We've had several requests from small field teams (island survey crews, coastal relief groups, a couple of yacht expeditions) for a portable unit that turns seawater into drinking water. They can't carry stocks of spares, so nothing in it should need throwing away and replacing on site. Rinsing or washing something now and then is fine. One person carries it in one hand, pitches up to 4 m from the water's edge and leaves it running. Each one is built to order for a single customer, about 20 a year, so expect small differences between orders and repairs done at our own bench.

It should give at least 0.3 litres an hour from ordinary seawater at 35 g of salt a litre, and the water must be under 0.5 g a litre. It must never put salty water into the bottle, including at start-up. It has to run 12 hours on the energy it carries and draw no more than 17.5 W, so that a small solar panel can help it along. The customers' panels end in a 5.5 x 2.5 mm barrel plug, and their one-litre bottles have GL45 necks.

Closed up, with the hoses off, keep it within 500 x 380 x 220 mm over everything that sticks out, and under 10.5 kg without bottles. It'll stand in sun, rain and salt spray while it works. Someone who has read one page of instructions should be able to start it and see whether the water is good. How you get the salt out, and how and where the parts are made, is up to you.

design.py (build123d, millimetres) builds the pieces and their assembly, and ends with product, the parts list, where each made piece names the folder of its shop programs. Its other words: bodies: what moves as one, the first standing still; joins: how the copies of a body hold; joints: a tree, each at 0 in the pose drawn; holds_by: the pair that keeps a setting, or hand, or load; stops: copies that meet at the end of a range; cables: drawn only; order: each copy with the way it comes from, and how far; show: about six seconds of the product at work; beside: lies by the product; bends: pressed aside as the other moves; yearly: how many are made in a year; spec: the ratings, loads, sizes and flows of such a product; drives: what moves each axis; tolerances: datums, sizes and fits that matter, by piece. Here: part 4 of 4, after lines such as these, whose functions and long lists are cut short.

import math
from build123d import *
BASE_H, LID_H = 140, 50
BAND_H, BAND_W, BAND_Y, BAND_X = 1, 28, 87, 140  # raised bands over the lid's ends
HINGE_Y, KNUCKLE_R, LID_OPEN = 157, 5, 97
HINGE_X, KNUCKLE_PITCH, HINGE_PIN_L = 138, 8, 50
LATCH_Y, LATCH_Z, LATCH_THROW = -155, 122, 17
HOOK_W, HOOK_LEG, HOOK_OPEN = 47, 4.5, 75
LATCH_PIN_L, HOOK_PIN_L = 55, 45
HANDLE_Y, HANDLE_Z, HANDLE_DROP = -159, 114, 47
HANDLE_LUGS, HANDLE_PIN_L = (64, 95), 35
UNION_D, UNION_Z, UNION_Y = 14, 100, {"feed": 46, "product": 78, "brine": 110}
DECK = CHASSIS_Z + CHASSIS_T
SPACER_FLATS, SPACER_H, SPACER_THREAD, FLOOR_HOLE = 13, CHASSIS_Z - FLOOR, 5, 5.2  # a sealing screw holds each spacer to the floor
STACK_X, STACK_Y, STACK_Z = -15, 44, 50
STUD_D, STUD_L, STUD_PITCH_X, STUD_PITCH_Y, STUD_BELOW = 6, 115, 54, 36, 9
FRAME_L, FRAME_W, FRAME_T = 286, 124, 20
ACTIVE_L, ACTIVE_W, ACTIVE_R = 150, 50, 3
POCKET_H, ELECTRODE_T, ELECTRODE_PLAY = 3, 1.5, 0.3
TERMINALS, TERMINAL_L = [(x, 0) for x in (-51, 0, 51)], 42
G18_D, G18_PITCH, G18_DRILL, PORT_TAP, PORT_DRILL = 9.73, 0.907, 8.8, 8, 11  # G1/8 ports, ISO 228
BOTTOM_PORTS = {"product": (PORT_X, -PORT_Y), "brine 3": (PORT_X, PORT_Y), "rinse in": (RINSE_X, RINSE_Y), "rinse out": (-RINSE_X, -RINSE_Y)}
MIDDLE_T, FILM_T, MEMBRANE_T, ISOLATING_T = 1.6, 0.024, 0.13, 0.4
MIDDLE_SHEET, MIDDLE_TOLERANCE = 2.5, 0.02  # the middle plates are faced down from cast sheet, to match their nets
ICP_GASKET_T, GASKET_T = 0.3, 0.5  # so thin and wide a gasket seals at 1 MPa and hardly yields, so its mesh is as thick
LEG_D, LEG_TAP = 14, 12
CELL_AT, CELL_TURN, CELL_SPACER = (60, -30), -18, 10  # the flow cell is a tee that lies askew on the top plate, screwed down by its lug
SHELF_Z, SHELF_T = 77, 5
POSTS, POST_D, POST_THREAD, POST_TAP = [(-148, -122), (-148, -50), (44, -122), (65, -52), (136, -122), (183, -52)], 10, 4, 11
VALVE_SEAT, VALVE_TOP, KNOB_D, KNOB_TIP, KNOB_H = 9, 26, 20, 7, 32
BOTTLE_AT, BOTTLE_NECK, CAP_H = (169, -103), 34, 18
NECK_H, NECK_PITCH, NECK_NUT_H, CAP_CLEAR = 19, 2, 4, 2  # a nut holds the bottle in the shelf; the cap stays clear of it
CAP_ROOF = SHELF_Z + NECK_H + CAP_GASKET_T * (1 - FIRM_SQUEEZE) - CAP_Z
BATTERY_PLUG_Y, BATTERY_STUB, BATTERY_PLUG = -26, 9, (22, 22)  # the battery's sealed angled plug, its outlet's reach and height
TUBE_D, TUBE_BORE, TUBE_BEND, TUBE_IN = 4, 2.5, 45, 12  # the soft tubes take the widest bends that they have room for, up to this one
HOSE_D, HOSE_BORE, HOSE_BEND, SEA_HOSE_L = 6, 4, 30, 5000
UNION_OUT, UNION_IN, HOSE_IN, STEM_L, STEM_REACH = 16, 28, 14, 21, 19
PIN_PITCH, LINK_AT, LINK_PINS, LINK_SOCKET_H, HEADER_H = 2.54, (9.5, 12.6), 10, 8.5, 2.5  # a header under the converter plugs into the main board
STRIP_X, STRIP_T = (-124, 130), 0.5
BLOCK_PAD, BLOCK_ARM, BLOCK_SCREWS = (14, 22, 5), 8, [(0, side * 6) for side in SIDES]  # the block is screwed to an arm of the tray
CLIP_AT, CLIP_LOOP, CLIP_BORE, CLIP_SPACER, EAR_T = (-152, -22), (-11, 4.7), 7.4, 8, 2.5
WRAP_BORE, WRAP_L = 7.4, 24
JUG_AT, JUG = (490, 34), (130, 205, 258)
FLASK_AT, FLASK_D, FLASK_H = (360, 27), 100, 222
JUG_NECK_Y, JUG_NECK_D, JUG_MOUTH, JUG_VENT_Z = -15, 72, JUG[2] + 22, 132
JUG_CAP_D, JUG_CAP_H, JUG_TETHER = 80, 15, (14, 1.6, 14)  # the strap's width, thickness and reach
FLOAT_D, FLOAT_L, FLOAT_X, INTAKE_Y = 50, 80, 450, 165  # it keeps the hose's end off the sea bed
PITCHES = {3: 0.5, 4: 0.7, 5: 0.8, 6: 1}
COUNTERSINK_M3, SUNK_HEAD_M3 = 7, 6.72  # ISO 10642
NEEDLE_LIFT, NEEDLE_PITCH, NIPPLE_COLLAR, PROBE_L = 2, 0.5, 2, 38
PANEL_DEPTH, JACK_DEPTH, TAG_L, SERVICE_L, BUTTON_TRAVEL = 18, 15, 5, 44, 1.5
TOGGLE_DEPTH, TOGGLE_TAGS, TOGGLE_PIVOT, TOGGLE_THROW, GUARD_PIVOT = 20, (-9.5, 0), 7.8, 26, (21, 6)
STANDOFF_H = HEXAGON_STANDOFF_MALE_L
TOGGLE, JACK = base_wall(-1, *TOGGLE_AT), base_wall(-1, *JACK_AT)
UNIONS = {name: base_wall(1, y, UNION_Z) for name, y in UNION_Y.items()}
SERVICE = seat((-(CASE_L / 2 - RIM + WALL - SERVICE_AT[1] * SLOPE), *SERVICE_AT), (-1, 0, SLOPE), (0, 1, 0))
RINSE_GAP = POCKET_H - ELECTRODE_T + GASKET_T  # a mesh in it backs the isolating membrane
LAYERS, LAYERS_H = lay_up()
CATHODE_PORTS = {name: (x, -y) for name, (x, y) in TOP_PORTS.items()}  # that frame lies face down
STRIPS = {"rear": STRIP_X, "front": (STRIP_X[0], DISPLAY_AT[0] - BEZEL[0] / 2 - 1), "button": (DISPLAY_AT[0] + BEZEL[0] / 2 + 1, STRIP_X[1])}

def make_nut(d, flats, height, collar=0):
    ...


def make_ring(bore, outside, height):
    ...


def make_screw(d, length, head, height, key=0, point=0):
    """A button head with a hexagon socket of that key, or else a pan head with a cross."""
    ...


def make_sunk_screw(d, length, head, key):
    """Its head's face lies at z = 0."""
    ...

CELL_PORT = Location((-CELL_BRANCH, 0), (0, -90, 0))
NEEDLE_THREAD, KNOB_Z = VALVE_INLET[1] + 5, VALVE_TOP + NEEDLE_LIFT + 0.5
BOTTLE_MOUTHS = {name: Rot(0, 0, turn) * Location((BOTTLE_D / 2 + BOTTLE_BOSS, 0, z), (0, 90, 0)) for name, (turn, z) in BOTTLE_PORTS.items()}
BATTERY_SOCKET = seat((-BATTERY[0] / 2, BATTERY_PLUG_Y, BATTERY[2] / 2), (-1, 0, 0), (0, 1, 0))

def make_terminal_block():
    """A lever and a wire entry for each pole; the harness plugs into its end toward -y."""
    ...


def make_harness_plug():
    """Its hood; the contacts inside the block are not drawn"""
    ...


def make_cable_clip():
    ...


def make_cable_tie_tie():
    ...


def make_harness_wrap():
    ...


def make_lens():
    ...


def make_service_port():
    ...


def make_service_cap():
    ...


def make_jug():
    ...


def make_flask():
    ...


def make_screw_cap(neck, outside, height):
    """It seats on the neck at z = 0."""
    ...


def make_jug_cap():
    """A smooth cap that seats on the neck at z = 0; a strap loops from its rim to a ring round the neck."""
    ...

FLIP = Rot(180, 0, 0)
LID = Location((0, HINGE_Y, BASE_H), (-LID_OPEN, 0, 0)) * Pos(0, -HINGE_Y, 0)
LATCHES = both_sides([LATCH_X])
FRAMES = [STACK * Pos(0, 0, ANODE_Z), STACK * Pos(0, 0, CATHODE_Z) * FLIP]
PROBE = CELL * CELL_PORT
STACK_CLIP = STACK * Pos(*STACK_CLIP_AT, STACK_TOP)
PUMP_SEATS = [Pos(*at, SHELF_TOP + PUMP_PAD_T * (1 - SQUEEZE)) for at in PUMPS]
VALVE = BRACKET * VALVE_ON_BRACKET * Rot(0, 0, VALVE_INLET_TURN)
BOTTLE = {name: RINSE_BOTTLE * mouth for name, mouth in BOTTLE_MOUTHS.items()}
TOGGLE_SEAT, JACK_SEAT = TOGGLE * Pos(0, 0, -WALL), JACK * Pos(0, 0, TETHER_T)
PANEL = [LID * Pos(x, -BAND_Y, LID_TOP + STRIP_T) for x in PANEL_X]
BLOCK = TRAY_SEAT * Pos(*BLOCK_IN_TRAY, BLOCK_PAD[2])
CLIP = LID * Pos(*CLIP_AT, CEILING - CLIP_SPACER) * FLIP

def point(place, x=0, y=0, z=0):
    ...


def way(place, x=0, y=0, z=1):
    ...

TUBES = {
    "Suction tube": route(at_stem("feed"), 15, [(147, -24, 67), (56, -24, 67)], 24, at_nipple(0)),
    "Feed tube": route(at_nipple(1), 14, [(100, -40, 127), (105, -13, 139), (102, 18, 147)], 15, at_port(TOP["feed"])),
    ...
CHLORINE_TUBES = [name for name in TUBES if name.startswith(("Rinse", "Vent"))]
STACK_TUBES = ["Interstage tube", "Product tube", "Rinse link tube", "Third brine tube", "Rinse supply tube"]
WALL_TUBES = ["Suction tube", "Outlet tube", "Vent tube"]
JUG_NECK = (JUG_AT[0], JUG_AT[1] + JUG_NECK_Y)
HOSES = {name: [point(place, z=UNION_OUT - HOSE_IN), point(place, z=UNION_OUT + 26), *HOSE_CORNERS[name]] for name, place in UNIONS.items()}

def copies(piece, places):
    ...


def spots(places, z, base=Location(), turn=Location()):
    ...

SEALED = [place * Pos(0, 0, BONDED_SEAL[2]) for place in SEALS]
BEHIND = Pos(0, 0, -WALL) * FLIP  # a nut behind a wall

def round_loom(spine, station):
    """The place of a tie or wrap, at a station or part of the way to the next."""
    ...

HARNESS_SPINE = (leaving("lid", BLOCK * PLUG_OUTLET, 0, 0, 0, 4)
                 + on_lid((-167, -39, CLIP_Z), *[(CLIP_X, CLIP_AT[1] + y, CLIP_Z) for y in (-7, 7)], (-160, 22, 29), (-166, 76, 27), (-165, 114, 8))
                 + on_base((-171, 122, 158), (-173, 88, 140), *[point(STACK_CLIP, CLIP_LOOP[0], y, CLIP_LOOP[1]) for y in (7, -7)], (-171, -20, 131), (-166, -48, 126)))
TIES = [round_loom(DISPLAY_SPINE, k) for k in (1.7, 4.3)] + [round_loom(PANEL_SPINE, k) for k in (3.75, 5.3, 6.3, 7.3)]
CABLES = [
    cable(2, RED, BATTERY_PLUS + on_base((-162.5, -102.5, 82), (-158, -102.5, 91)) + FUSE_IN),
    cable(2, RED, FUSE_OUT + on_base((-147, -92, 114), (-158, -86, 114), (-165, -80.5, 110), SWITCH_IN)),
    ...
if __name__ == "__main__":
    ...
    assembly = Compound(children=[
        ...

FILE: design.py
        PANEL[1] * make_lens(),  # Ready lens-1
        PANEL[2] * make_lens(),  # Fault lens-1
        *copies(make_nut(12, 15, 2.5), [place * Pos(0, 0, -STRIP_T) * BEHIND for place in PANEL[1:]]),  # Lamp nut
        LID * SERVICE * make_service_port(),  # Service port-1
        LID * SERVICE * make_service_cap(),  # Service port cap-1
        LID * SERVICE * BEHIND * make_nut(12, 15, 4),  # Service port nut-1
        BLOCK * make_terminal_block(),  # Terminal block-1
        BLOCK * make_harness_plug(),  # Harness plug-1
        *copies(make_sunk_screw(3, 10, SUNK_HEAD_M3, 2), spots(BLOCK_SCREWS, (COUNTERSINK_M3 - SUNK_HEAD_M3) / 2 - BLOCK_PAD[2], BLOCK, FLIP)),  # Block screw
        *copies(make_cable_clip(), [CLIP, STACK_CLIP]),  # Cable clip
        *copies(make_cable_tie_tie(), [place * Rot(90, 0, 0) for place in TIES]),  # Cable tie
        round_loom(HARNESS_SPINE, 9.15) * make_harness_wrap(),  # Harness wrap-1
        STACK_CLIP * Pos(0, 0, EAR_T) * make_screw(3, 6, 5.6, 2.4),  # Clip screw-1
        CLIP * Pos(0, 0, -CLIP_SPACER) * make_ring(3.2, 6, CLIP_SPACER),  # Clip spacer-1
        SEALED[-1] * make_screw(3, 20, 5.7, 1.65, 2),  # Clip bolt-1

        Pos(*JUG_AT) * make_jug(),  # Water jug-1
        Pos(*JUG_NECK, JUG_MOUTH) * make_jug_cap(),  # Jug cap-1
        Pos(*FLASK_AT) * make_flask(),  # Product bottle-1
        Pos(*FLASK_AT, FLASK_H) * make_screw_cap(45, 54, 26),  # Bottle cap-1
    ])


def made(folder, material, finish, **more):
    return {"folder": folder, "material": material, "finish": finish, **more}


def bought(name, material, finish, grams, *threads, **more):
    return {"bought": name, "material": material, "finish": finish, "grams": grams, **({"threads": list(threads)} if threads else {}), **more}


def stainless(name):
    return {"bought": name, "material": "stainless steel 316", "finish": "stainless steel"}


def thread(male, d, pitch, start, end, at=(0, 0)):
    return {"male": male, "d": d, "pitch": pitch, "from": [*at, start], "to": [*at, end]}


def of_case(material, finish, grams, *threads):
    return bought(CASE, material, finish, grams, *threads)


def case_pin(length):
    return of_case("stainless steel 316", "stainless steel", round(length / 10, 1))


PU_TUBE, PE_TUBE, FLUORO_TUBE = ("food-grade polyether polyurethane", "TPU", 1.2), ("polyethylene", "LDPE", 0.92), ("soft fluoropolymer", "PTFE", 1.8)  # name, material, density


def tubing(kind, points, d=TUBE_D, bore=TUBE_BORE, length=None):
    name, material, density = kind
    length = length or sum(math.dist(a, b) for a, b in zip(points, points[1:]))
    grams = length * math.pi / 4 * (d * d - bore * bore) * density / 1000
    return bought(f"{name} tube {d} x {bore}, {round(length, -1):.0f} long", material, CLEAR if d == TUBE_D else "#e4e6e2 plastic", round(grams, 1), flexible=True)


def membrane(kind, thickness, grams):
    return bought(f"{kind}, {thickness} thick, punched to drawing", "ion exchange film", "#d9cfb4 plastic", grams, flexible=True)


def port_threads(ports):
    return [thread(False, G18_D, G18_PITCH, -FRAME_T, PORT_TAP - FRAME_T, at) for at in ports.values()]


def port_thread(mouth):
    return {"male": False, "d": G18_D, "pitch": G18_PITCH, "from": point(mouth), "to": point(mouth, z=-7)}


def pillar_threads(d, length, depth):
    return [thread(False, d, PITCHES[d], 0, depth), thread(False, d, PITCHES[d], length, length - depth)]


BLACK, WHITE, CLEAR, FITTING = "#1d1f22 plastic", "#f0f0ec plastic", "clear", "#f2f0e8 plastic"
LIGHT_GREY = "#d3d6d4 plastic"  # a black case would warm the battery more in the sun
CASE = "stock watertight hard case 420 x 335 x 190, IP67, light grey PP impact copolymer, with lid seal, two latches, folding handle and pressure vent; drilled for this unit"
G18 = thread(True, G18_D, G18_PITCH, 0, -6)
PUMP = "peristaltic pump, 12 V 3 W DC gear motor with suppression capacitor, 200 rpm, 40 mL/min, three sprung rollers that lift at 1 bar, chlorine-resistant TPV tube"
VALVE_UNIT = "metering needle valve with V-notch and tapered knob, angle pattern, acetal and stainless steel 316, compression 4 mm, 10 bar, 2 to 50 mL/min at 0.2 bar"
BOTTLE_UNIT = "reservoir 60 mL, PP, 2 bar, with three side ports G1/8, panel nut, FKM gasket and a cap with a port G1/8"
COUPLING_UNIT = "anti-siphon valve G1/8 with quick coupling, PP with FKM seals, lets air in at 5 mbar, with a clear plug-in elbow, push-in 4 mm"
MODULE_UNIT = "ESP32 processor module 31 x 39 with Wi-Fi and Bluetooth, USB socket and 40 pins, 3.3 V 0.25 A"
BLOCK_UNIT = "pluggable lever terminal block, 5 poles, 1.5 mm2, 12 A, with two M3 inserts in its base and a keyed, latching harness plug"
ELECTRODE = f"titanium electrode with ruthenium-iridium oxide coat, reversible grade, {ACTIVE_L - 2 * ELECTRODE_PLAY:g} x {ACTIVE_W - 2 * ELECTRODE_PLAY:g} x {ELECTRODE_T}, with three welded studs M5"
UNION = "bulkhead union, PP with FKM seals, push-in 6 mm, M14 with sealing washer and nut"
SWITCH = "toggle switch M12, on-off, SPST, 10 A 250 V, sealed, short lever"
GUARD = "flip guard for toggle switch M12, sprung past centre"
SOCKET = "DC barrel socket, panel 5.5 x 2.5, M12, 24 V 5 A, sealed, with tethered cap"
BUTTON = "panel push button 12 mm, momentary, flush, 2 A, IP65"
LAMP = "panel indicator lamp 12 mm, LED, 3 V 5 mA, IP67"
PORT = "sealed USB service socket M12 with serial converter, lead and tethered screw cap"
CHARGER_UNIT = "solar charge controller for 3S lithium-ion, 12.6 V 3 A, with USB outlets"
SCREEN = "OLED display module 1.3 inch, 128 x 64, I2C, 3.3 V, on a board 52 x 41"
JUG_UNIT = "jug 6 L with handle, and tethered screw cap with a port for 6 mm tube, PP"
FLASK_UNIT = "laboratory bottle 1 L, GL45, and cap with a port for 6 mm tube"

PIECES = {
    "Clamp plate": made("clamp_plate", "aluminium 5052-H32", "#dfe5ee paint"),
    "Anode frame": made("anode_frame", "acrylic", "#dcd8cc plastic", threads=port_threads(BOTTOM_PORTS)),
    "Cathode frame": made("cathode_frame", "acrylic", "#c9b58a plastic", threads=port_threads(CATHODE_PORTS)),
    "Middle plate": made("middle_plate", "acrylic", "#e6e3da plastic"),
    "ICP gasket": made("icp_gasket", "silicone", "#ecebe6 rubber"),
    "Diluate gasket": made("diluate_gasket", "silicone", "#ecebe6 rubber"),
    "Concentrate gasket": made("concentrate_gasket", "silicone", "#ecebe6 rubber"),
    "End gasket": made("end_gasket", "silicone", "#ecebe6 rubber"),
    "Alignment pin": made("alignment_pin", "acetal (POM)", WHITE),
    "Stack leg": made("stack_leg", "aluminium 6061-T6", "black anodised aluminium", threads=pillar_threads(STUD_D, STACK_Z - DECK, LEG_TAP)),
    "Shelf post": made("shelf_post", "aluminium 6061-T6", "black anodised aluminium", threads=pillar_threads(POST_THREAD, SHELF_Z - DECK, POST_TAP)),
    "Chassis spacer": made("chassis_spacer", "stainless steel 316", "stainless steel", threads=[thread(False, SPACER_THREAD, PITCHES[SPACER_THREAD], 0, SPACER_H)]),
    "Valve bracket": made("valve_bracket", "aluminium 5052-H32", "black anodised aluminium"),
    "Chassis": made("chassis", "aluminium 5052-H32", "black anodised aluminium"),
    "Battery strap": made("battery_strap", "aluminium 5052-H32", "black anodised aluminium"),
    "Battery pad": made("battery_pad", "foam", "black foam"),
    "Shelf": made("shelf", "acrylic", CLEAR),
    "Pump pad": made("pump_pad", "silicone", "#8d9092 rubber"),
    "Controller tray": made("tray", "ASA", "#8a2470 plastic"),
    "Controller board": made("controller_board", "FR4", "#1f6b45 plastic"),
    "Converter board": made("converter_board", "FR4", "#16305e plastic"),
    "Pump board": made("pump_board", "FR4", "#c9282a plastic"),
    "Probe board": made("probe_board", "FR4", "#1c5fa8 plastic"),
    "Display bezel": made("display_bezel", "aluminium 5052-H32", "#f0f0ec paint"),
    "Display pane": made("display_pane", "acrylic", CLEAR),
    "Display gasket": made("display_gasket", "silicone", "#ecebe6 rubber"),

    "Base": of_case("PP", LIGHT_GREY, 1020),
    "Lid": of_case("PP", LIGHT_GREY, 640),
    "Lid seal": of_case("foam", "#3a3b3d rubber", 17),
    "Latch lever": of_case("PA6-GF30", BLACK, 14),
    "Latch hook": of_case("PA6-GF30", BLACK, 11),
    "Handle": of_case("PA6-GF30", BLACK, 54),
    "Handle grip": of_case("TPE", "#34373c plastic", 27),
    "Hinge pin": case_pin(HINGE_PIN_L),
    "Latch pin": case_pin(LATCH_PIN_L),
    "Hook pin": case_pin(HOOK_PIN_L),
    "Handle pin": case_pin(HANDLE_PIN_L),
    "Case vent": of_case("PA6", BLACK, 6, thread(True, 12, 1.5, 0, -9)),
    "Case vent nut": of_case("PA6", BLACK, 1, thread(False, 12, 1.5, 0, 3)),
    **{f"{name.capitalize()} strip": bought(f"self-adhesive red tape {BAND_W} wide, with an acrylic adhesive for polyolefins, {x1 - x0:.0f} long", "PET", "#a32c3a plastic", round((x1 - x0) / 60, 1))
       for name, (x0, x1) in STRIPS.items()},
    "Electrode": bought(ELECTRODE, "titanium grade 2", "#26282b paint", 49),
    "Electrode stud": bought(ELECTRODE, "titanium grade 2", "titanium", 3.2, thread(True, 5, PITCHES[5], -4, -TERMINAL_L)),
    "Electrode O-ring": {"bought": "ORING 6x1.5", "material": "rubber FKM"},
    "Electrode washer": stainless("ISO7089 M5"),
    "Electrode nut": stainless("ISO4032 M5"),
    "Ring terminal": bought("crimp ring terminal M5, 0.5-1.5 mm2, with heat-shrink sleeve", "tinned copper", BLACK, 1),
    "Terminal wing nut": bought("wing nut, American form, M5, span 22, A4", "stainless steel 316", "stainless steel", 2.8, thread(False, 5, PITCHES[5], 0, 5)),
    "Isolating membrane": membrane("PTFE-reinforced perfluorinated cation exchange membrane, chlor-alkali grade", ISOLATING_T, 14),
    "Anion membrane": membrane("anion exchange membrane", MEMBRANE_T, 4),
    "Cation membrane": membrane("perfluorinated cation exchange membrane", MEMBRANE_T, 6.4),
    "Stage membrane": membrane("perfluorinated cation exchange membrane with one port", MEMBRANE_T, 6.4),
    "Porous film": bought(f"track-etched polycarbonate film, 200 nm pores, {FILM_T} thick, cut to drawing", "PC", WHITE, 0.7, flexible=True),
    **{f"{name} mesh": bought(f"woven polyester spacer mesh, calendered to {GASKET_T} +/-0.01, cut to drawing", "PET", WHITE, 1.2, flexible=True) for name in ("Concentrate", "Diluate")},
    "ICP mesh": bought(f"woven polyester spacer mesh, calendered to {ICP_GASKET_T} +/-0.01, cut to drawing", "PET", WHITE, 0.75, flexible=True),
    "Feed mesh": bought(f"PP spacer net with fine woven faces, calendered to {MIDDLE_T} +/-{MIDDLE_TOLERANCE}, cut to drawing", "PP", WHITE, 2.2, flexible=True),
    "Rinse mesh": bought(f"extruded PP spacer net {RINSE_GAP:g}, cut to size", "PP", WHITE, 2.5),
    "Stud": stainless(f"ROD M{STUD_D}x{STUD_L}"),
    "Stud sleeve": bought("heat-shrink tube 9.5 / 4.8, polyolefin, 66 long", "LDPE", WHITE, 0.8, flexible=True),
    "Stud washer": stainless("ISO7089 M6"),
    "Stud nut": stainless("ISO4032 M6"),
    "Wing nut": bought("wing nut, American form, M6, span 27, A4", "stainless steel 316", "stainless steel", 4.4, thread(False, STUD_D, PITCHES[6], 0, STUD_D)),
    "Flow cell": bought("female branch tee G1/8 with fixing lug, compression 4 mm, PP, for drinking water", "PP", FITTING, 6, port_thread(CELL_PORT)),
    "Flow cell spacer": bought(f"round spacer M3 x {CELL_SPACER}, bore 3.2, outside 6, nylon", "PA6", WHITE, 0.2),
    "Flow cell screw": stainless("ISO7045 M3x20"),
    "Conductivity probe": bought("two-pin conductivity probe, 1 per cm, with a 10 k NTC thermistor, platinum in PP, G1/8 with O-ring, with lead", "PP", WHITE, 18, G18),
    "Port fitting": bought("compression fitting G1/8 with FKM O-ring, 4 mm tube, straight, PP", "PP", FITTING, 2, G18),
    "Port elbow": bought("compression elbow G1/8 with FKM O-rings, 4 mm tube, swivelling, PP", "PP", FITTING, 2.6, G18),
    # The labyrinths inside are not drawn
    "Brine restrictor": bought("compression elbow G1/8 with FKM O-rings, 4 mm tube, swivelling, PP, with labyrinth insert 0.6 x 0.6, 10 mL/min at 0.17 bar", "PP", FITTING, 2.8, G18),
    "Restrictor elbow": bought("compression elbow G1/8 with FKM O-rings, 4 mm tube, swivelling, PP, with labyrinth insert 0.5 x 0.5, 5 mL/min at 0.17 bar", "PP", FITTING, 2.8, G18),
    "Check valve": bought("check valve, compression 4 mm to G1/8, PP with FKM seals, opens at 0.03 bar toward the thread", "PP", FITTING, 4, G18),
    "Pressure sensor": bought("pressure sensor G1/8 with O-ring, -0.5 to 1.5 bar, ceramic cell in PPS, 3.3 V, with lead", "PPS-GF40", FITTING, 12, G18),
    "Floor screw": bought("sealing button head screw M5 x 8, A4, with an EPDM O-ring under its head", "stainless steel 316", "stainless steel", 2, thread(True, 5, PITCHES[5], 0, -8)),
    "Chassis washer": stainless("ISO7089 M5"),
    "Chassis screw": stainless("ISO7380 M5x10"),
    "Leg screw": stainless("ISO7380 M6x12"),
    "Deck screw": stainless("ISO7045 M4x12"),
    "Shelf washer": stainless("DIN137 M4"),
    "Strap nut": stainless("CLINCH M4"),
    "Strap screw": stainless("ISO7045 M4x12"),
    "Battery": bought("lithium-ion battery pack 3S5P of 21700 cells, 11.1 V 25 Ah, sealed IP67, with thermistor, protection board that cuts off charging at 45 C and discharge at 60 C, 10 A fuse and M12 socket", "lithium-ion cells", "#17191c plastic", 1220,
                      {"male": True, "d": 12, "pitch": 1, "from": point(BATTERY_SOCKET, z=1), "to": point(BATTERY_SOCKET, z=BATTERY_STUB)}),
    "Battery plug": bought("angled power plug M12, keyed, 12 A, IP67, with screw collar and moulded-on leads", "PA6 V0", BLACK, 9, thread(False, 12, 1, 2, BATTERY_STUB)),
    "Drain manifold": bought("push-in manifold, five ports for 4 mm tube, PP", "PP", BLACK, 22),
    "Manifold screw": stainless("ISO7045 M3x20"),
    "Divert valve": bought("3/2 rocker solenoid valve, media-separated, for drinking water, PPS and FKM, orifice 1.6, 0 to 2 bar, push-in 4 mm, 12 V 1.6 W, IP65, with lead", "PPS-GF40", BLACK, 45),
    "Divert valve screw": stainless("ISO7045 M3x20"),
    "Leak sensor": bought("spot leak sensor, two pins of stainless steel 316 in potted ABS, with a 330 k end-of-line resistor, 3.3 V, IP68, with lead", "ABS", WHITE, 6),
    "Leak sensor screw": stainless("ISO7045 M3x6"),
    "Pump motor": bought(PUMP, "steel", "#b9bcbc plastic", 85),
    "Pump head": bought(PUMP, "acetal (POM)", "#45c53c plastic", 10),
    "Pump rotor": bought(PUMP, "acetal (POM)", "#2c7d2a plastic", 5),
    "Pump tube": bought(PUMP, "TPE", "#e4e0cc rubber", 1, tube=TUBE_D),
    "Pump nipple": bought(PUMP, "PP", WHITE, 0.1),
    "Needle valve": bought(VALVE_UNIT, "acetal (POM)", FITTING, 8, thread(True, 12, 1, 0, -8), thread(False, 6, NEEDLE_PITCH, VALVE_TOP, NEEDLE_THREAD - NEEDLE_LIFT)),
    "Valve needle": bought(VALVE_UNIT, "stainless steel 316", "stainless steel", 4, thread(True, 6, NEEDLE_PITCH, NEEDLE_THREAD, KNOB_Z)),
    "Valve knob": bought(VALVE_UNIT, "PC", "#b9bec6 plastic", 6),
    "Valve nut": bought(VALVE_UNIT, "acetal (POM)", FITTING, 0.4, thread(False, 12, 1, 0, 3)),
    "Rinse bottle": bought(BOTTLE_UNIT, "PP", "#b9cfc8 plastic", 24, thread(True, BOTTLE_NECK, NECK_PITCH, SHELF_T - 2, NECK_H), *map(port_thread, BOTTLE_MOUTHS.values())),
    "Rinse bottle nut": bought(BOTTLE_UNIT, "PP", "#1c6b4c plastic", 1.4, thread(False, BOTTLE_NECK, NECK_PITCH, 0, NECK_NUT_H)),
    "Rinse cap gasket": bought(BOTTLE_UNIT, "rubber FKM", "black rubber", 0.7),
    "Rinse cap": bought(BOTTLE_UNIT, "PP", "#1c6b4c plastic", 13, thread(False, BOTTLE_NECK, NECK_PITCH, 0, round(CAP_ROOF, 1)), port_thread(Pos(0, 0, CAP_H))),
    "Vent coupling": bought(COUPLING_UNIT, "PP", "#dfe4ea plastic", 11, G18),
    "Vent elbow": bought(COUPLING_UNIT, "PVC", "#c3d0dc plastic", 1.5),
    "Solar charger": bought(CHARGER_UNIT, "ABS V0", "#17191c plastic", 130),
    "Charger rocker": bought(CHARGER_UNIT, "PA6", "#c0282a plastic", 1),
    "Fuse holder": bought("blade fuse holder, splash-proof, with 5 A fuse", "PA6 V0", "#b5261e plastic", 12),
    "Stack terminal block": bought("lever terminal block, 2 poles, 2.5 mm2, 20 A", "PA6 V0", "#3a3d42 plastic", 10),
    "Bolt": stainless("ISO7380 M3x14"),
    "Lock nut": stainless("ISO10511 M3"),
    "Wall union": bought(UNION, "PP", WHITE, 6, thread(True, UNION_D, 1, 0, HOSE_IN - UNION_IN)),
    "Union nut": bought(UNION, "PP", "#55585c plastic", 1, thread(False, UNION_D, 1, 0, 4)),
    "Stem elbow": bought("plug-in elbow, 6 mm stem, push-in 4 mm, PP with FKM seals", "PP", WHITE, 4),
    "Main switch": bought(SWITCH, "thermoset plastic", "#56616d plastic", 20, thread(True, 12, 1, 0.5, 12)),
    "Main switch lever": bought(SWITCH, "brass", "chrome", 5.5),
    "Main switch nut": bought(SWITCH, "brass", "nickel", 1.5, thread(False, 12, 1, 0, 2.5)),
    "Guard plate": bought(GUARD, "stainless steel 304", "stainless steel", 5),
    "Switch guard": bought(GUARD, "PC", "#e2341c plastic", 7),
    "Solar socket": bought(SOCKET, "brass, nickel-plated", "nickel", 6, thread(True, 12, 1, 0, -12)),
    "Solar socket nut": bought(SOCKET, "brass, nickel-plated", "nickel", 2, thread(False, 12, 1, 0, 4)),
    "Solar socket cap": bought(SOCKET, "rubber EPDM", "black rubber", 0.8),
    **{name: tubing(FLUORO_TUBE if name in CHLORINE_TUBES else PU_TUBE, points) for name, (_, points, _) in TUBES.items()},
    "Feed hose": tubing(PU_TUBE, HOSES["feed"], HOSE_D, HOSE_BORE, SEA_HOSE_L),
    "Product hose": tubing(PU_TUBE, HOSES["product"], HOSE_D, HOSE_BORE),
    "Brine hose": tubing(PE_TUBE, HOSES["brine"], HOSE_D, HOSE_BORE, SEA_HOSE_L),
    "Float": bought(f"line float {FLOAT_D} x {FLOAT_L}, closed-cell EVA, bore {HOSE_D}", "foam", WHITE, 14),
    "Strainer": bought("foot strainer, push-in 6 mm, PP cage with a washable 50 micron screen of stainless steel 316", "PP", "#8d9092 plastic", 18),
    "Display bolt": stainless("ISO7380 M3x20"),
    "Tray screw": stainless("ISO7380 M3x12"),
    "Sealing washer": bought("bonded seal M3, 7.5 x 1, stainless with EPDM lip", "stainless steel 316", "stainless steel", 0.2),
    "Tray insert": {"bought": "INSERT M3x4"},
    "Standoff": bought("male-female hexagon standoff M3 x 12 + 6, 5.5 across flats, brass", "brass", "brass", 2.67, thread(True, 3, PITCHES[3], -0.75, -6), thread(False, 3, PITCHES[3], STANDOFF_H, STANDOFF_H - 6)),
    "Board screw": stainless("ISO7045 M3x6"),
    "Processor module": bought(MODULE_UNIT, "FR4", "#1a2544 plastic", 6),
    "Module shield": bought(MODULE_UNIT, "nickel silver", "nickel", 2),
    "Module USB socket": bought(MODULE_UNIT, "stainless steel 304", "stainless steel", 0.2),
    "Module pin row": bought(MODULE_UNIT, "brass", "tin", 0.2),
    "Converter socket": bought(f"pin header, female 1x{LINK_PINS}, {PIN_PITCH} mm pitch, {LINK_SOCKET_H} mm high, 3 A", "PBT-GF30", BLACK, 0.9),
    "Converter header": bought(f"pin header 1x{LINK_PINS}, {PIN_PITCH} mm pitch, straight, 3 A", "PBT-GF30", BLACK, 0.6),
    "Display": bought(SCREEN, "FR4", "#17508f plastic", 9),
    "Display glass": bought(SCREEN, "glass", "#0b0d12 plastic", 4),
    "Start switch": bought(BUTTON, "stainless steel 316", "stainless steel", 5, thread(True, 12, 0.75, 0, -12)),
    "Start button": bought(BUTTON, "stainless steel 316", "stainless steel", 0.8),
    "Start switch nut": bought(BUTTON, "brass", "nickel", 1.1, thread(False, 12, 0.75, 0, 3)),
    "Lamp": bought(LAMP, "stainless steel 316", "stainless steel", 9, thread(True, 12, 1, 0, -12)),
    "Ready lens": bought(LAMP, "PC", "green plastic", 0.2),
    "Fault lens": bought(LAMP, "PC", "red plastic", 0.2),
    "Lamp nut": bought(LAMP, "brass", "nickel", 1.7, thread(False, 12, 1, 0, 2.5)),
    "Service port": bought(PORT, "PA6", BLACK, 14, thread(True, 12, 1, 0, -12), thread(True, 14, 1, 2, 6)),
    "Service port cap": bought(PORT, "PA6", BLACK, 2.5, thread(False, 14, 1, 2, 7)),
    "Service port nut": bought(PORT, "PA6", BLACK, 1, thread(False, 12, 1, 0, 4)),
    "Terminal block": bought(BLOCK_UNIT, "PA6 V0", "#dccbc6 plastic", 11, *[thread(False, 3, PITCHES[3], 0, 7, at) for at in BLOCK_SCREWS]),
    "Harness plug": bought(BLOCK_UNIT, "PA6 V0", "#474d50 plastic", 5),
    "Block screw": stainless("ISO10642 M3x10"),
    "Cable clip": bought("nylon P-clip 8 mm, 10 wide, black", "PA6", BLACK, 0.8),
    "Cable tie": bought("cable tie 2.5 x 100, nylon, 80 N", "PA6", WHITE, 0.3, flexible=True),
    "Harness wrap": bought(f"spiral wrap 6 mm, PE, {WRAP_L} long", "LDPE", BLACK, 0.4, flexible=True),
    "Clip screw": stainless("ISO7045 M3x6"),
    "Clip spacer": bought(f"round spacer M3 x {CLIP_SPACER}, bore 3.2, outside 6, nylon", "PA6", BLACK, 0.2),
    "Clip bolt": {**stainless("ISO7380 M3x20"), "finish": "blackened steel"},
    "Water jug": bought(JUG_UNIT, "PP", "#dfe6f0 plastic", 240, thread(True, JUG_NECK_D, 5, JUG_MOUTH + 3 - JUG_CAP_H, JUG_MOUTH, (0, JUG_NECK_Y)), prop=True),
    "Jug cap": bought(JUG_UNIT, "PP", WHITE, 28, thread(False, JUG_NECK_D, 5, 3 - JUG_CAP_H, 0), prop=True),
    "Product bottle": bought(FLASK_UNIT, "copolyester", CLEAR, 160, thread(True, 45, 4, FLASK_H - 23, FLASK_H), prop=True),
    "Bottle cap": bought(FLASK_UNIT, "PP", "#f59a1c plastic", 18, thread(False, 45, 4, -23, 0), prop=True),
}


def named(piece, first, last=None):
    """Copies 1 to first of a piece, or first to last."""
    return [f"{piece}-{k}" for k in (range(first, last + 1) if last else range(1, first + 1))]


def put(names, direction, travel):
    return {"put": [names] if isinstance(names, str) else names, "from": list(direction), "travel": travel}


def threaded(names):
    """Each is bent along its way by hand and pushed home"""
    return [{"put": [f"{name}-1"], "in_place": "threaded"} for name in names]


def layer_steps():
    count = {}
    for name, _, _ in LAYERS:
        count[name] = count.get(name, 0) + 1
        yield put(f"{name}-{count[name]}", ABOVE, 70)


def electrode_steps(k, frame):
    three, inward = (3 * k + 1, 3 * k + 3), way(FRAMES[k])
    outward = way(FRAMES[k], z=-1)
    return [
        {"group": f"electrode {k + 1}", "steps": [{"put": [f"Electrode-{k + 1}", *named("Electrode stud", *three)]}, put(named("Electrode O-ring", *three), outward, 50)]},
        {"group": frame.lower(), "steps": [{"put": [f"{frame}-1"]}, put(f"@electrode {k + 1}", inward, 50),
                                           put(named("Electrode washer", *three), outward, 30), put(named("Electrode nut", *three), outward, 30)]},
    ]


ABOVE, BELOW, RIGHT, LEFT, FORWARD = (0, 0, 1), (0, 0, -1), (1, 0, 0), (-1, 0, 0), (0, -1, 0)
LID_OUT, LID_IN = way(LID), way(LID, z=-1)
CASE_COPIES = ["Base-1", "Lid-1", "Lid seal-1", "Handle-1", "Handle grip-1", "Case vent-1", "Case vent nut-1",
               *[copy for piece in ("Latch lever", "Latch hook", "Hinge pin", "Latch pin", "Hook pin", "Handle pin") for copy in named(piece, 2)]]
MODULE_COPIES = ["Processor module-1", "Module shield-1", "Module USB socket-1", *named("Module pin row", 4)]

LID_COPIES = [
    "Lid-1", "Lid seal-1", "Rear strip-1", "Front strip-1", "Button strip-1", "Controller tray-1", "Controller board-1", "Pump board-1", "Probe board-1",
    "Converter board-1", "Converter header-1", "Converter socket-1", *MODULE_COPIES,
    "Display-1", "Display glass-1", "Display gasket-1", "Display gasket-2", "Display pane-1", "Display bezel-1", "Start switch-1", "Start switch nut-1", "Ready lens-1", "Fault lens-1",
    "Service port-1", "Service port cap-1", "Service port nut-1", "Terminal block-1", "Harness plug-1", "Cable clip-1", "Clip spacer-1", "Clip bolt-1",
    *named("Hinge pin", 2), *named("Lamp", 2), *named("Lamp nut", 2), *named("Tray screw", 3), *named("Sealing washer", 8), *named("Tray insert", 8), *named("Standoff", 6),
    *named("Board screw", 8), *named("Block screw", 2), *named("Display bolt", 4), *named("Lock nut", 13, 20), *named("Cable tie", len(TIES)),
]

ORDER = [
    *electrode_steps(0, "Anode frame"), *electrode_steps(1, "Cathode frame"),
    {"group": "stack", "steps": [
        {"put": ["Clamp plate-1"]}, put("@anode frame", ABOVE, 40), put(named("Alignment pin", 4), ABOVE, 30), *layer_steps(),
        put("@cathode frame", ABOVE, 50),
        put(named("Stud sleeve", 16), ABOVE, 80), put(named("Stud", 16), ABOVE, 120),  # each sleeve is shrunk on its stud beforehand
        put("Clamp plate-2", ABOVE, 40),
        put(named("Stud washer", 17, 28), BELOW, 20), put(named("Stud nut", 12), BELOW, 20), put(named("Stack leg", 4), BELOW, 20),
        put(named("Stud washer", 16), ABOVE, 40), put(named("Wing nut", 16), ABOVE, 40),  # crosswise to 1.5 N m
        put(named("Ring terminal", 3), BELOW, 25), put(named("Terminal wing nut", 3), BELOW, 25), put(named("Ring terminal", 4, 6), ABOVE, 25), put(named("Terminal wing nut", 4, 6), ABOVE, 25),
        put(named("Port elbow", 2, 3) + named("Restrictor elbow", 2), BELOW, 30), put(["Port elbow-1", "Brine restrictor-1", "Pressure sensor-1"], ABOVE, 40), put(named("Port fitting", 5), ABOVE, 40),
        {"group": "flow cell", "steps": [{"put": ["Flow cell-1"]}, put("Conductivity probe-1", way(PROBE), 30)]},
        put("Flow cell spacer-1", ABOVE, 40), put("@flow cell", ABOVE, 40), put("Flow cell screw-1", ABOVE, 60), put("Cable clip-2", ABOVE, 40), put("Clip screw-1", ABOVE, 40),
        *threaded(STACK_TUBES)]},  # on the bench, while its underside lies open
    *[{"group": f"strap {k}", "steps": [{"put": [f"Battery strap-{k}"]}, put(named("Strap nut", 2 * k - 1, 2 * k), ABOVE, 60)]} for k in (1, 2)],
    {"group": "chassis", "steps": [
        {"put": ["Chassis-1"]}, put("Battery pad-1", ABOVE, 20), put("Battery-1", ABOVE, 20), put("@strap 1", ABOVE, 60), put("@strap 2", ABOVE, 60),
        put(named("Strap screw", 4), BELOW, 20), put("Battery plug-1", LEFT, 10),  # from below, so that the battery is changed with the stack in place
        put("Drain manifold-1", ABOVE, 45), put(named("Manifold screw", 2), ABOVE, 45), put("Divert valve-1", ABOVE, 45), put(named("Divert valve screw", 2), ABOVE, 45),
        put(named("Shelf post", 6), ABOVE, 45), put(named("Deck screw", 6), BELOW, 20), put("Leak sensor-1", BELOW, 20), put(named("Leak sensor screw", 2), BELOW, 20),
        put("@stack", ABOVE, 60), put(named("Leg screw", 4), BELOW, 20)]},  # the screws under the chassis, in the manifold and in the valve get threadlocker
    {"group": "shelf", "steps": [
        {"put": ["Shelf-1"]}, put(named("Pump pad", 2), ABOVE, 10),
        *[put([f"Pump {part}-{k}" for part in ("motor", "head", "rotor", "tube")] + named("Pump nipple", 2 * k - 1, 2 * k), ABOVE, 50) for k in (1, 2)],
        put(["Solar charger-1", "Charger rocker-1"], ABOVE, 30), put(["Fuse holder-1", "Stack terminal block-1", "Valve bracket-1"], ABOVE, 30), put(named("Bolt", 12), ABOVE, 60), put(named("Lock nut", 12), BELOW, 40),
        put(["Needle valve-1", "Valve needle-1", "Valve knob-1"], way(VALVE), 80), put("Valve nut-1", way(VALVE, z=-1), 18),
        put("Rinse bottle-1", BELOW, 40), put("Rinse bottle nut-1", ABOVE, 80), put("Check valve-1", way(BOTTLE["brine"]), 15), put(named("Port elbow", 4, 5), way(BOTTLE["return"]), 15),
        put("Rinse cap gasket-1", ABOVE, 80), put("Rinse cap-1", ABOVE, 80), put(["Vent coupling-1", "Vent elbow-1"], ABOVE, 50)]},
    {"group": "works", "steps": [  # plumbed and tried on the bench; with eight screws and three stems out, it lifts from the case as one
        {"put": ["@chassis"]}, put("@shelf", ABOVE, 140), put(named("Shelf washer", 6), ABOVE, 90), put(named("Deck screw", 7, 12), ABOVE, 90),
        *threaded(name for name in TUBES if name not in STACK_TUBES + WALL_TUBES)]},
    {"put": CASE_COPIES}, put(named("Chassis spacer", 8), ABOVE, 140), put(named("Floor screw", 8), BELOW, 20),  # with threadlocker
    put(named("Wall union", 3), way(UNIONS["feed"]), 40), put(named("Union nut", 3), way(UNIONS["feed"], z=-1), 26),
    {"put": ["Main switch-1", "Main switch lever-1"], "path": [way(TOGGLE, z=-12.5), [0, 2.5, 0], way(TOGGLE, z=-19), [0, 0, 60]]},
    {"group": "guard", "steps": [{"put": ["Guard plate-1", "Switch guard-1"]}, put("Main switch nut-1", way(TOGGLE, 1, 0, 0), 40)]},
    {"put": ["@guard"], "path": [way(TOGGLE, z=8.5), [0, -2.5, 0], way(TOGGLE, z=30)]},
    put("Solar socket cap-1", way(JACK), 30), put("Solar socket-1", way(JACK), 30), put("Solar socket nut-1", way(JACK, z=-1), 18),
    put("@works", ABOVE, 140), put(named("Chassis washer", 8), ABOVE, 160), put(named("Chassis screw", 8), ABOVE, 170),
    {"put": named("Stem elbow", 3), "path": [way(UNIONS["feed"], z=-HOSE_IN - 0.3), [0, 0, 10.3], [9, 0, 0], [0, 0, 70]]}, *threaded(WALL_TUBES),
    {"group": "controller", "steps": [{"put": ["Controller board-1"]}, put(MODULE_COPIES, LID_IN, 20), put("Converter socket-1", LID_IN, 20)]},
    {"group": "converter", "steps": [{"put": ["Converter board-1"]}, put("Converter header-1", LID_OUT, 20)]},
    {"group": "tray", "steps": [
        {"put": ["Controller tray-1"]}, put(named("Tray insert", 8), LID_IN, 25), put(["Terminal block-1", "Harness plug-1"], LID_IN, 25), put(named("Block screw", 2), LID_OUT, 20)]},
    put(["Rear strip-1", "Front strip-1", "Button strip-1"], LID_OUT, 10),
    put("@tray", LID_IN, 55), put(named("Sealing washer", 3), LID_OUT, 10), put(named("Tray screw", 3), LID_OUT, 20), put(named("Lock nut", 17, 19), LID_IN, 55),
    put("@controller", LID_IN, 45), put(named("Board screw", 2), LID_IN, 45), put(named("Standoff", 6), LID_IN, 45),
    put("@converter", LID_IN, 35), put(["Pump board-1", "Probe board-1"], LID_IN, 35), put(named("Board screw", 3, 8), LID_IN, 35),
    put("Display gasket-1", LID_OUT, 10), put("Display pane-1", LID_OUT, 10), put("Display gasket-2", LID_OUT, 10), put("Display bezel-1", LID_OUT, 10),
    put(named("Sealing washer", 4, 7), LID_OUT, 10), put(named("Display bolt", 4), LID_OUT, 25),
    put(["Display-1", "Display glass-1"], LID_IN, 55), put(named("Lock nut", 13, 16), LID_IN, 55),
    put(["Start switch-1", "Start button-1"], LID_OUT, 30), put(["Lamp-1", "Ready lens-1"], LID_OUT, 30), put(["Lamp-2", "Fault lens-1"], LID_OUT, 30),
    put(["Start switch nut-1", *named("Lamp nut", 2)], LID_IN, 55),
    put(["Service port-1", "Service port cap-1"], way(LID * SERVICE), 55), put("Service port nut-1", way(LID * SERVICE, z=-1), 42),
    put("Sealing washer-8", LID_OUT, 10), put("Clip bolt-1", LID_OUT, 25), put("Clip spacer-1", LID_IN, 50), put("Cable clip-1", LID_IN, 45), put("Lock nut-20", LID_IN, 45),
    {"put": named("Cable tie", len(TIES)), "in_place": "tied"}, {"put": ["Harness wrap-1"], "in_place": "wound"},
    put("Water jug-1", ABOVE, 20), put("Jug cap-1", ABOVE, 30), put("Product bottle-1", ABOVE, 20), put("Bottle cap-1", ABOVE, 30),
    put("Float-1", ABOVE, 20), put("Strainer-1", ABOVE, 20), *threaded(f"{name.capitalize()} hose" for name in HOSES),
]

LATCH_NAMES = ("left", "right")
LEVER_LIFT, HOOK_SHUT, HANDLE_RANGE = 151, 76.6, (-120, 7)


def hinge(name, on, moves, at, axis, limits=None, **more):
    return {"name": name, "type": "hinge", "on": on, "moves": moves, "at": list(at), "axis": list(axis), **({"range": list(limits)} if limits else {}), **more}


def both(joint, value):
    return {f"{side} {joint}": value for side in LATCH_NAMES}


product = {
    "name": "Portable seawater desalination unit",
    "yearly": 20,
    "pieces": PIECES,
    "bodies": {
        "base": ["Base-1"],
        "lid": LID_COPIES,
        **{f"{side} lever": [f"Latch lever-{k}"] for k, side in enumerate(LATCH_NAMES, 1)},
        **{f"{side} hook": [f"Latch hook-{k}", f"Hook pin-{k}"] for k, side in enumerate(LATCH_NAMES, 1)},
        "handle": ["Handle-1", "Handle grip-1"],
        "feed rotor": ["Pump rotor-1"], "rinse rotor": ["Pump rotor-2"],
        "needle": ["Valve needle-1", "Valve knob-1"],
        "guard": ["Switch guard-1"], "toggle": ["Main switch lever-1"], "button": ["Start button-1"],
    },
    "joins": [
        ["Lid seal-1", "Lid-1", "press"],  # by the case's maker, as are its pins
        ["Battery pad-1", "Chassis-1", "glue"], *[[f"{name} strip-1", "Lid-1", "glue"] for name in ("Rear", "Front", "Button")],  # self-adhesive
        ["Display glass-1", "Display-1", "glue"],  # taped on by the module's maker
        ["Valve knob-1", "Valve needle-1", "press"],  # on a knurl, by the valve's maker
        ["Ready lens-1", "Lamp-1", "press"], ["Fault lens-1", "Lamp-2", "press"],  # sealed in by the lamp's maker
        *[[pin, "Lid-1", "press"] for pin in named("Hinge pin", 2)],
        *[[pin, "Base-1", "press"] for pin in named("Latch pin", 2) + named("Handle pin", 2)],
        *[[f"Hook pin-{k}", f"Latch hook-{k}", "press"] for k in (1, 2)],
        *[[f"Electrode stud-{k + 1}", f"Electrode-{k // 3 + 1}", "weld"] for k in range(6)],  # by the electrode's maker, before the coat
        *[[pin, "Anode frame-1", "press"] for pin in named("Alignment pin", 4)],
        *[[insert, "Controller tray-1", "press"] for insert in named("Tray insert", 8)],  # knurled, and melted in with a hot tip
        *[[part, "Processor module-1", "solder"] for part in MODULE_COPIES[1:]],  # by the module's maker
        ["Processor module-1", "Controller board-1", "solder"], ["Converter socket-1", "Controller board-1", "solder"], ["Converter header-1", "Converter board-1", "solder"],
        *[[f"Strap nut-{k + 1}", f"Battery strap-{k // 2 + 1}", "press"] for k in range(4)],
        # A ferrule or a toothed collet holds each stem and tube, or a barb at the pumps
        *[[f"Stem elbow-{k}", f"Wall union-{k}", "press"] for k in (1, 2, 3)],
        *[[f"{name}-1", end, "press"] for name, (ends, *_) in TUBES.items() for end in ends],
        *[[f"{name.capitalize()} hose-1", f"Wall union-{k}", "press"] for k, name in enumerate(HOSES, 1)],
        ["Feed hose-1", "Float-1", "press"], ["Feed hose-1", "Strainer-1", "press"],
    ],
    "joints": [
        hinge("lid", "base", "lid", (0, HINGE_Y, BASE_H), RIGHT, (0, LID_OPEN), holds_by="hand"),
        # Each lever lies past centre against the wall, where the seal's spring keeps it
        *[hinge(f"{side} lever", "base", f"{side} lever", (x, LATCH_Y, LATCH_Z), LEFT, (0, LEVER_LIFT), holds_by=[f"Latch lever-{k}", "Base-1"])
          for k, (side, x) in enumerate(zip(LATCH_NAMES, LATCHES), 1)],
        *[hinge(f"{side} hook", f"{side} lever", f"{side} hook", (x, LATCH_Y, LATCH_Z - LATCH_THROW), LEFT, (0, HOOK_SHUT), holds_by="hand") for side, x in zip(LATCH_NAMES, LATCHES)],
        hinge("handle", "base", "handle", (0, HANDLE_Y, HANDLE_Z), RIGHT, HANDLE_RANGE, holds_by="hand"),
        *[hinge(f"{name} pump", "base", f"{name} rotor", point(place), ABOVE) for name, place in zip(("feed", "rinse"), PUMP_SEATS)],
        {"name": "brine valve", "type": "screw", "on": "base", "moves": "needle", "at": point(VALVE), "axis": way(VALVE), "pitch": NEEDLE_PITCH,
         "range": [-360 * NEEDLE_LIFT / NEEDLE_PITCH, 0], "holds_by": ["Valve needle-1", "Needle valve-1"]},
        hinge("guard", "base", "guard", point(TOGGLE, GUARD_PIVOT[0], 0, GUARD_PIVOT[1]), way(TOGGLE, 0, 1, 0), (0, 90), holds_by=["Switch guard-1", "Guard plate-1"]),
        hinge("main switch", "base", "toggle", point(TOGGLE_SEAT, z=TOGGLE_PIVOT), way(TOGGLE, 0, 1, 0), (0, TOGGLE_THROW), after={"guard": 90}, holds_by=["Main switch lever-1", "Main switch-1"]),
        {"name": "start", "type": "slide", "on": "lid", "moves": "button", "at": point(PANEL[0]), "axis": LID_IN, "range": [0, BUTTON_TRAVEL], "holds_by": ["Start button-1", "Start switch-1"]},
    ],
    "stops": [
        {"joint": "lid", "at": 0, "between": ["Lid-1", "Base-1"]},
        {"joint": "lid", "at": LID_OPEN, "between": ["Lid-1", "Base-1"]},
        *[{"joint": f"{side} lever", "at": 0, "between": [f"Latch lever-{k}", "Base-1"]} for k, side in enumerate(LATCH_NAMES, 1)],
        *[{"joint": f"{side} hook", "at": 0, "between": [f"Latch hook-{k}", f"Latch lever-{k}"]} for k, side in enumerate(LATCH_NAMES, 1)],
        *[{"joint": f"{side} hook", "at": HOOK_SHUT, "between": [f"Latch hook-{k}", f"Latch pin-{k}"]} for k, side in enumerate(LATCH_NAMES, 1)],
    ],
    "bends": [["Lid seal-1", "Base-1"]],  # the base's tongue presses into the cord as the lid shuts
    "drives": [{"joint": f"{name} pump", "by": [f"Pump motor-{k}", f"Pump rotor-{k}"], "rated": 0.05, "peak": 0.15, "speed": 1200} for k, name in enumerate(("feed", "rinse"), 1)],
    # Water
    #   the feed pump gives 40 mL/min; the needle valve lets off about 20 of it after the first stage, and so sets the stack at 0.2 bar
    #   labyrinths then meter the rest: 9.5 of brine after the second stage, and 4.8 of brine and 5.5 of product after the third
    #   all the brine flushes the rinse loop on its way out, and carries the electrodes' gas and chlorine back to the sea, down-current of the intake
    #   a check valve keeps that rinse from the stack, and the anti-siphon valve in the vent coupling keeps a low brine hose from sucking
    #   the divert valve sends the product to the brine, unless the current runs forward and the probe has read under 0.4 g a litre for a minute (1.5 mL lie between them)
    #   the probe's thermistor refers that reading to 25 C, so that what passes is under 0.5 g a litre in cold water too
    #   the intake's screen passes 0.05; the narrowest ways behind it are the needle's notch, 0.17, and the ICP channels, 0.3
    #   at 1.2 A the stages take out 8, 8 and up to 23 g of salt a litre; saltier or colder feed is pumped more slowly
    # Descaling
    #   after each run the current is reversed for 3 minutes an hour run, with both pumps on and the product diverted
    #   the feed brings the concentrate channels 0.17 g of salt a minute or more, and 1.2 A takes 0.13, so the current holds and the stack stays at 0.2 bar
    #   after 12 hours that is 2600 C, which dissolves 0.8 g of magnesium hydroxide, a twentieth of all that can form; 8 minutes without current then flush the loop
    #   what stays shows as a rising voltage, and the display asks for a wash: a litre of 2 % citric acid through the feed hose, diverted too, dissolves 9 g
    # Trips: each stops the pumps and the current, drops the divert valve and lights the fault lamp
    #   the stack outside 0.1 to 0.5 bar once primed, forward or reversed: a dry intake or a blocked hose
    #   the leak sensor wet or unplugged: a split or loose tube wets it in 3 minutes on the level and 29 on a slope of 10 degrees, with the case's air under 2 % of hydrogen
    #   the pumps' current half above or a third below what it is at that speed: a stalled or open motor
    #   the stack's current falling at full voltage: gas on an electrode
    # Rails
    #   11.1 V, 5 A: the battery, through its plug, the fuse and the main switch, which cuts all but the charger, to the terminal block in the lid (red and black, 0.75 mm2)
    #   12.6 V, 3 A: the solar charger to the battery, through the fuse; it is fed from the wall socket by the coiled two-core lead
    #   3.6 to 10.6 V, 1.2 A: the converter board, fed through its header and held at constant current, through its reversing bridge to the stack (black twin lead; red to the anode, black to the cathode)
    #   3.3 V, 0.5 A: the controller board's own converter, for the processor module, the display, the lamps, the pressure sensor and the probe board
    # Loads and inputs
    #   feed pump and rinse pump, 0.25 A each and 0.8 A stalled: a MOSFET each on the pump board, through the terminal block and the harness (0.5 mm2)
    #   divert valve, 0.13 A to pull in and half that to hold: a MOSFET on the controller board; leak sensor: an analogue input; each by a two-core lead in the harness
    #   converter board: an enable, a trim and two bridge lines, and a second I2C bus for its current monitor, all through its header
    #   conductivity probe: the probe board's oscillator and rectifier, and its thermistor: an analogue input, by the white three-core cable
    #   pressure sensor: an analogue input, by the thin black three-core lead
    #   display: I2C, by the four-wire loom; start button: a processor pin, and two lamps: a MOSFET each, by the six-wire loom; service port: the serial port, by the black lead
    # Power
    #   stack up to 9.7 W, its converter, shunt and bridge 1.1, pumps 5.5, valve 0.4, logic 0.5: 17.2 W
    #   the divert valve takes 1.2 W more as it pulls in, and the stack is cut to 1 A for that moment: 16.8 W
    #   12 hours and their descaling take 218 of the battery's 277 Wh
    # The plugs' housings on the boards are not drawn
    "cables": CABLES,
    "order": ORDER,
    "beside": ["Water jug-1", "Jug cap-1", "Product bottle-1", "Bottle cap-1", "Float-1", "Strainer-1"],
    "show": [
        {"move": {"guard": 90}, "seconds": 0.4},
        {"move": {"main switch": TOGGLE_THROW}, "seconds": 0.2},
        {"move": {"start": BUTTON_TRAVEL}, "seconds": 0.2},
        {"move": {"start": 0}, "seconds": 0.2},
        {"move": {"feed pump": 1080, "rinse pump": 1080, "brine valve": -360}, "seconds": 1.5, "steady": True},
        {"move": {"lid": LID_OPEN, "feed pump": 2160, "rinse pump": 2160}, "seconds": 1.5},
        {"move": {**both("lever", 50), **both("hook", 32)}, "seconds": 0.5},
        {"move": {**both("lever", 30), **both("hook", 55.5)}, "seconds": 0.3},
        {"move": {**both("lever", 0), **both("hook", HOOK_OPEN)}, "seconds": 0.6},
        {"move": {"handle": -90}, "seconds": 0.7},
    ],
    "tolerances": {"Middle plate": {"datums": [[0, ACTIVE_W * 0.75, -MIDDLE_T / 2]], "features": [{"at": [0, ACTIVE_W * 0.75, MIDDLE_T / 2], "place": MIDDLE_TOLERANCE, "ra": 0.8}]}},
    "spec": {
        "grams": 9400, "volts": 11.1, "watts": 17.5, "run_hours": 12, "use": "outdoor, wet",
        "loads": [{"on": "Handle grip-1", "newtons": 95, "way": list(BELOW)}],  # the unit's weight, along the handle's legs
        "flows": [{"of": "water", "bar": 1, "in": point(UNIONS["feed"]), "out": point(UNIONS[name])} for name in ("product", "brine")],  # seawater; the pump's rollers lift at 1 bar
    },
}
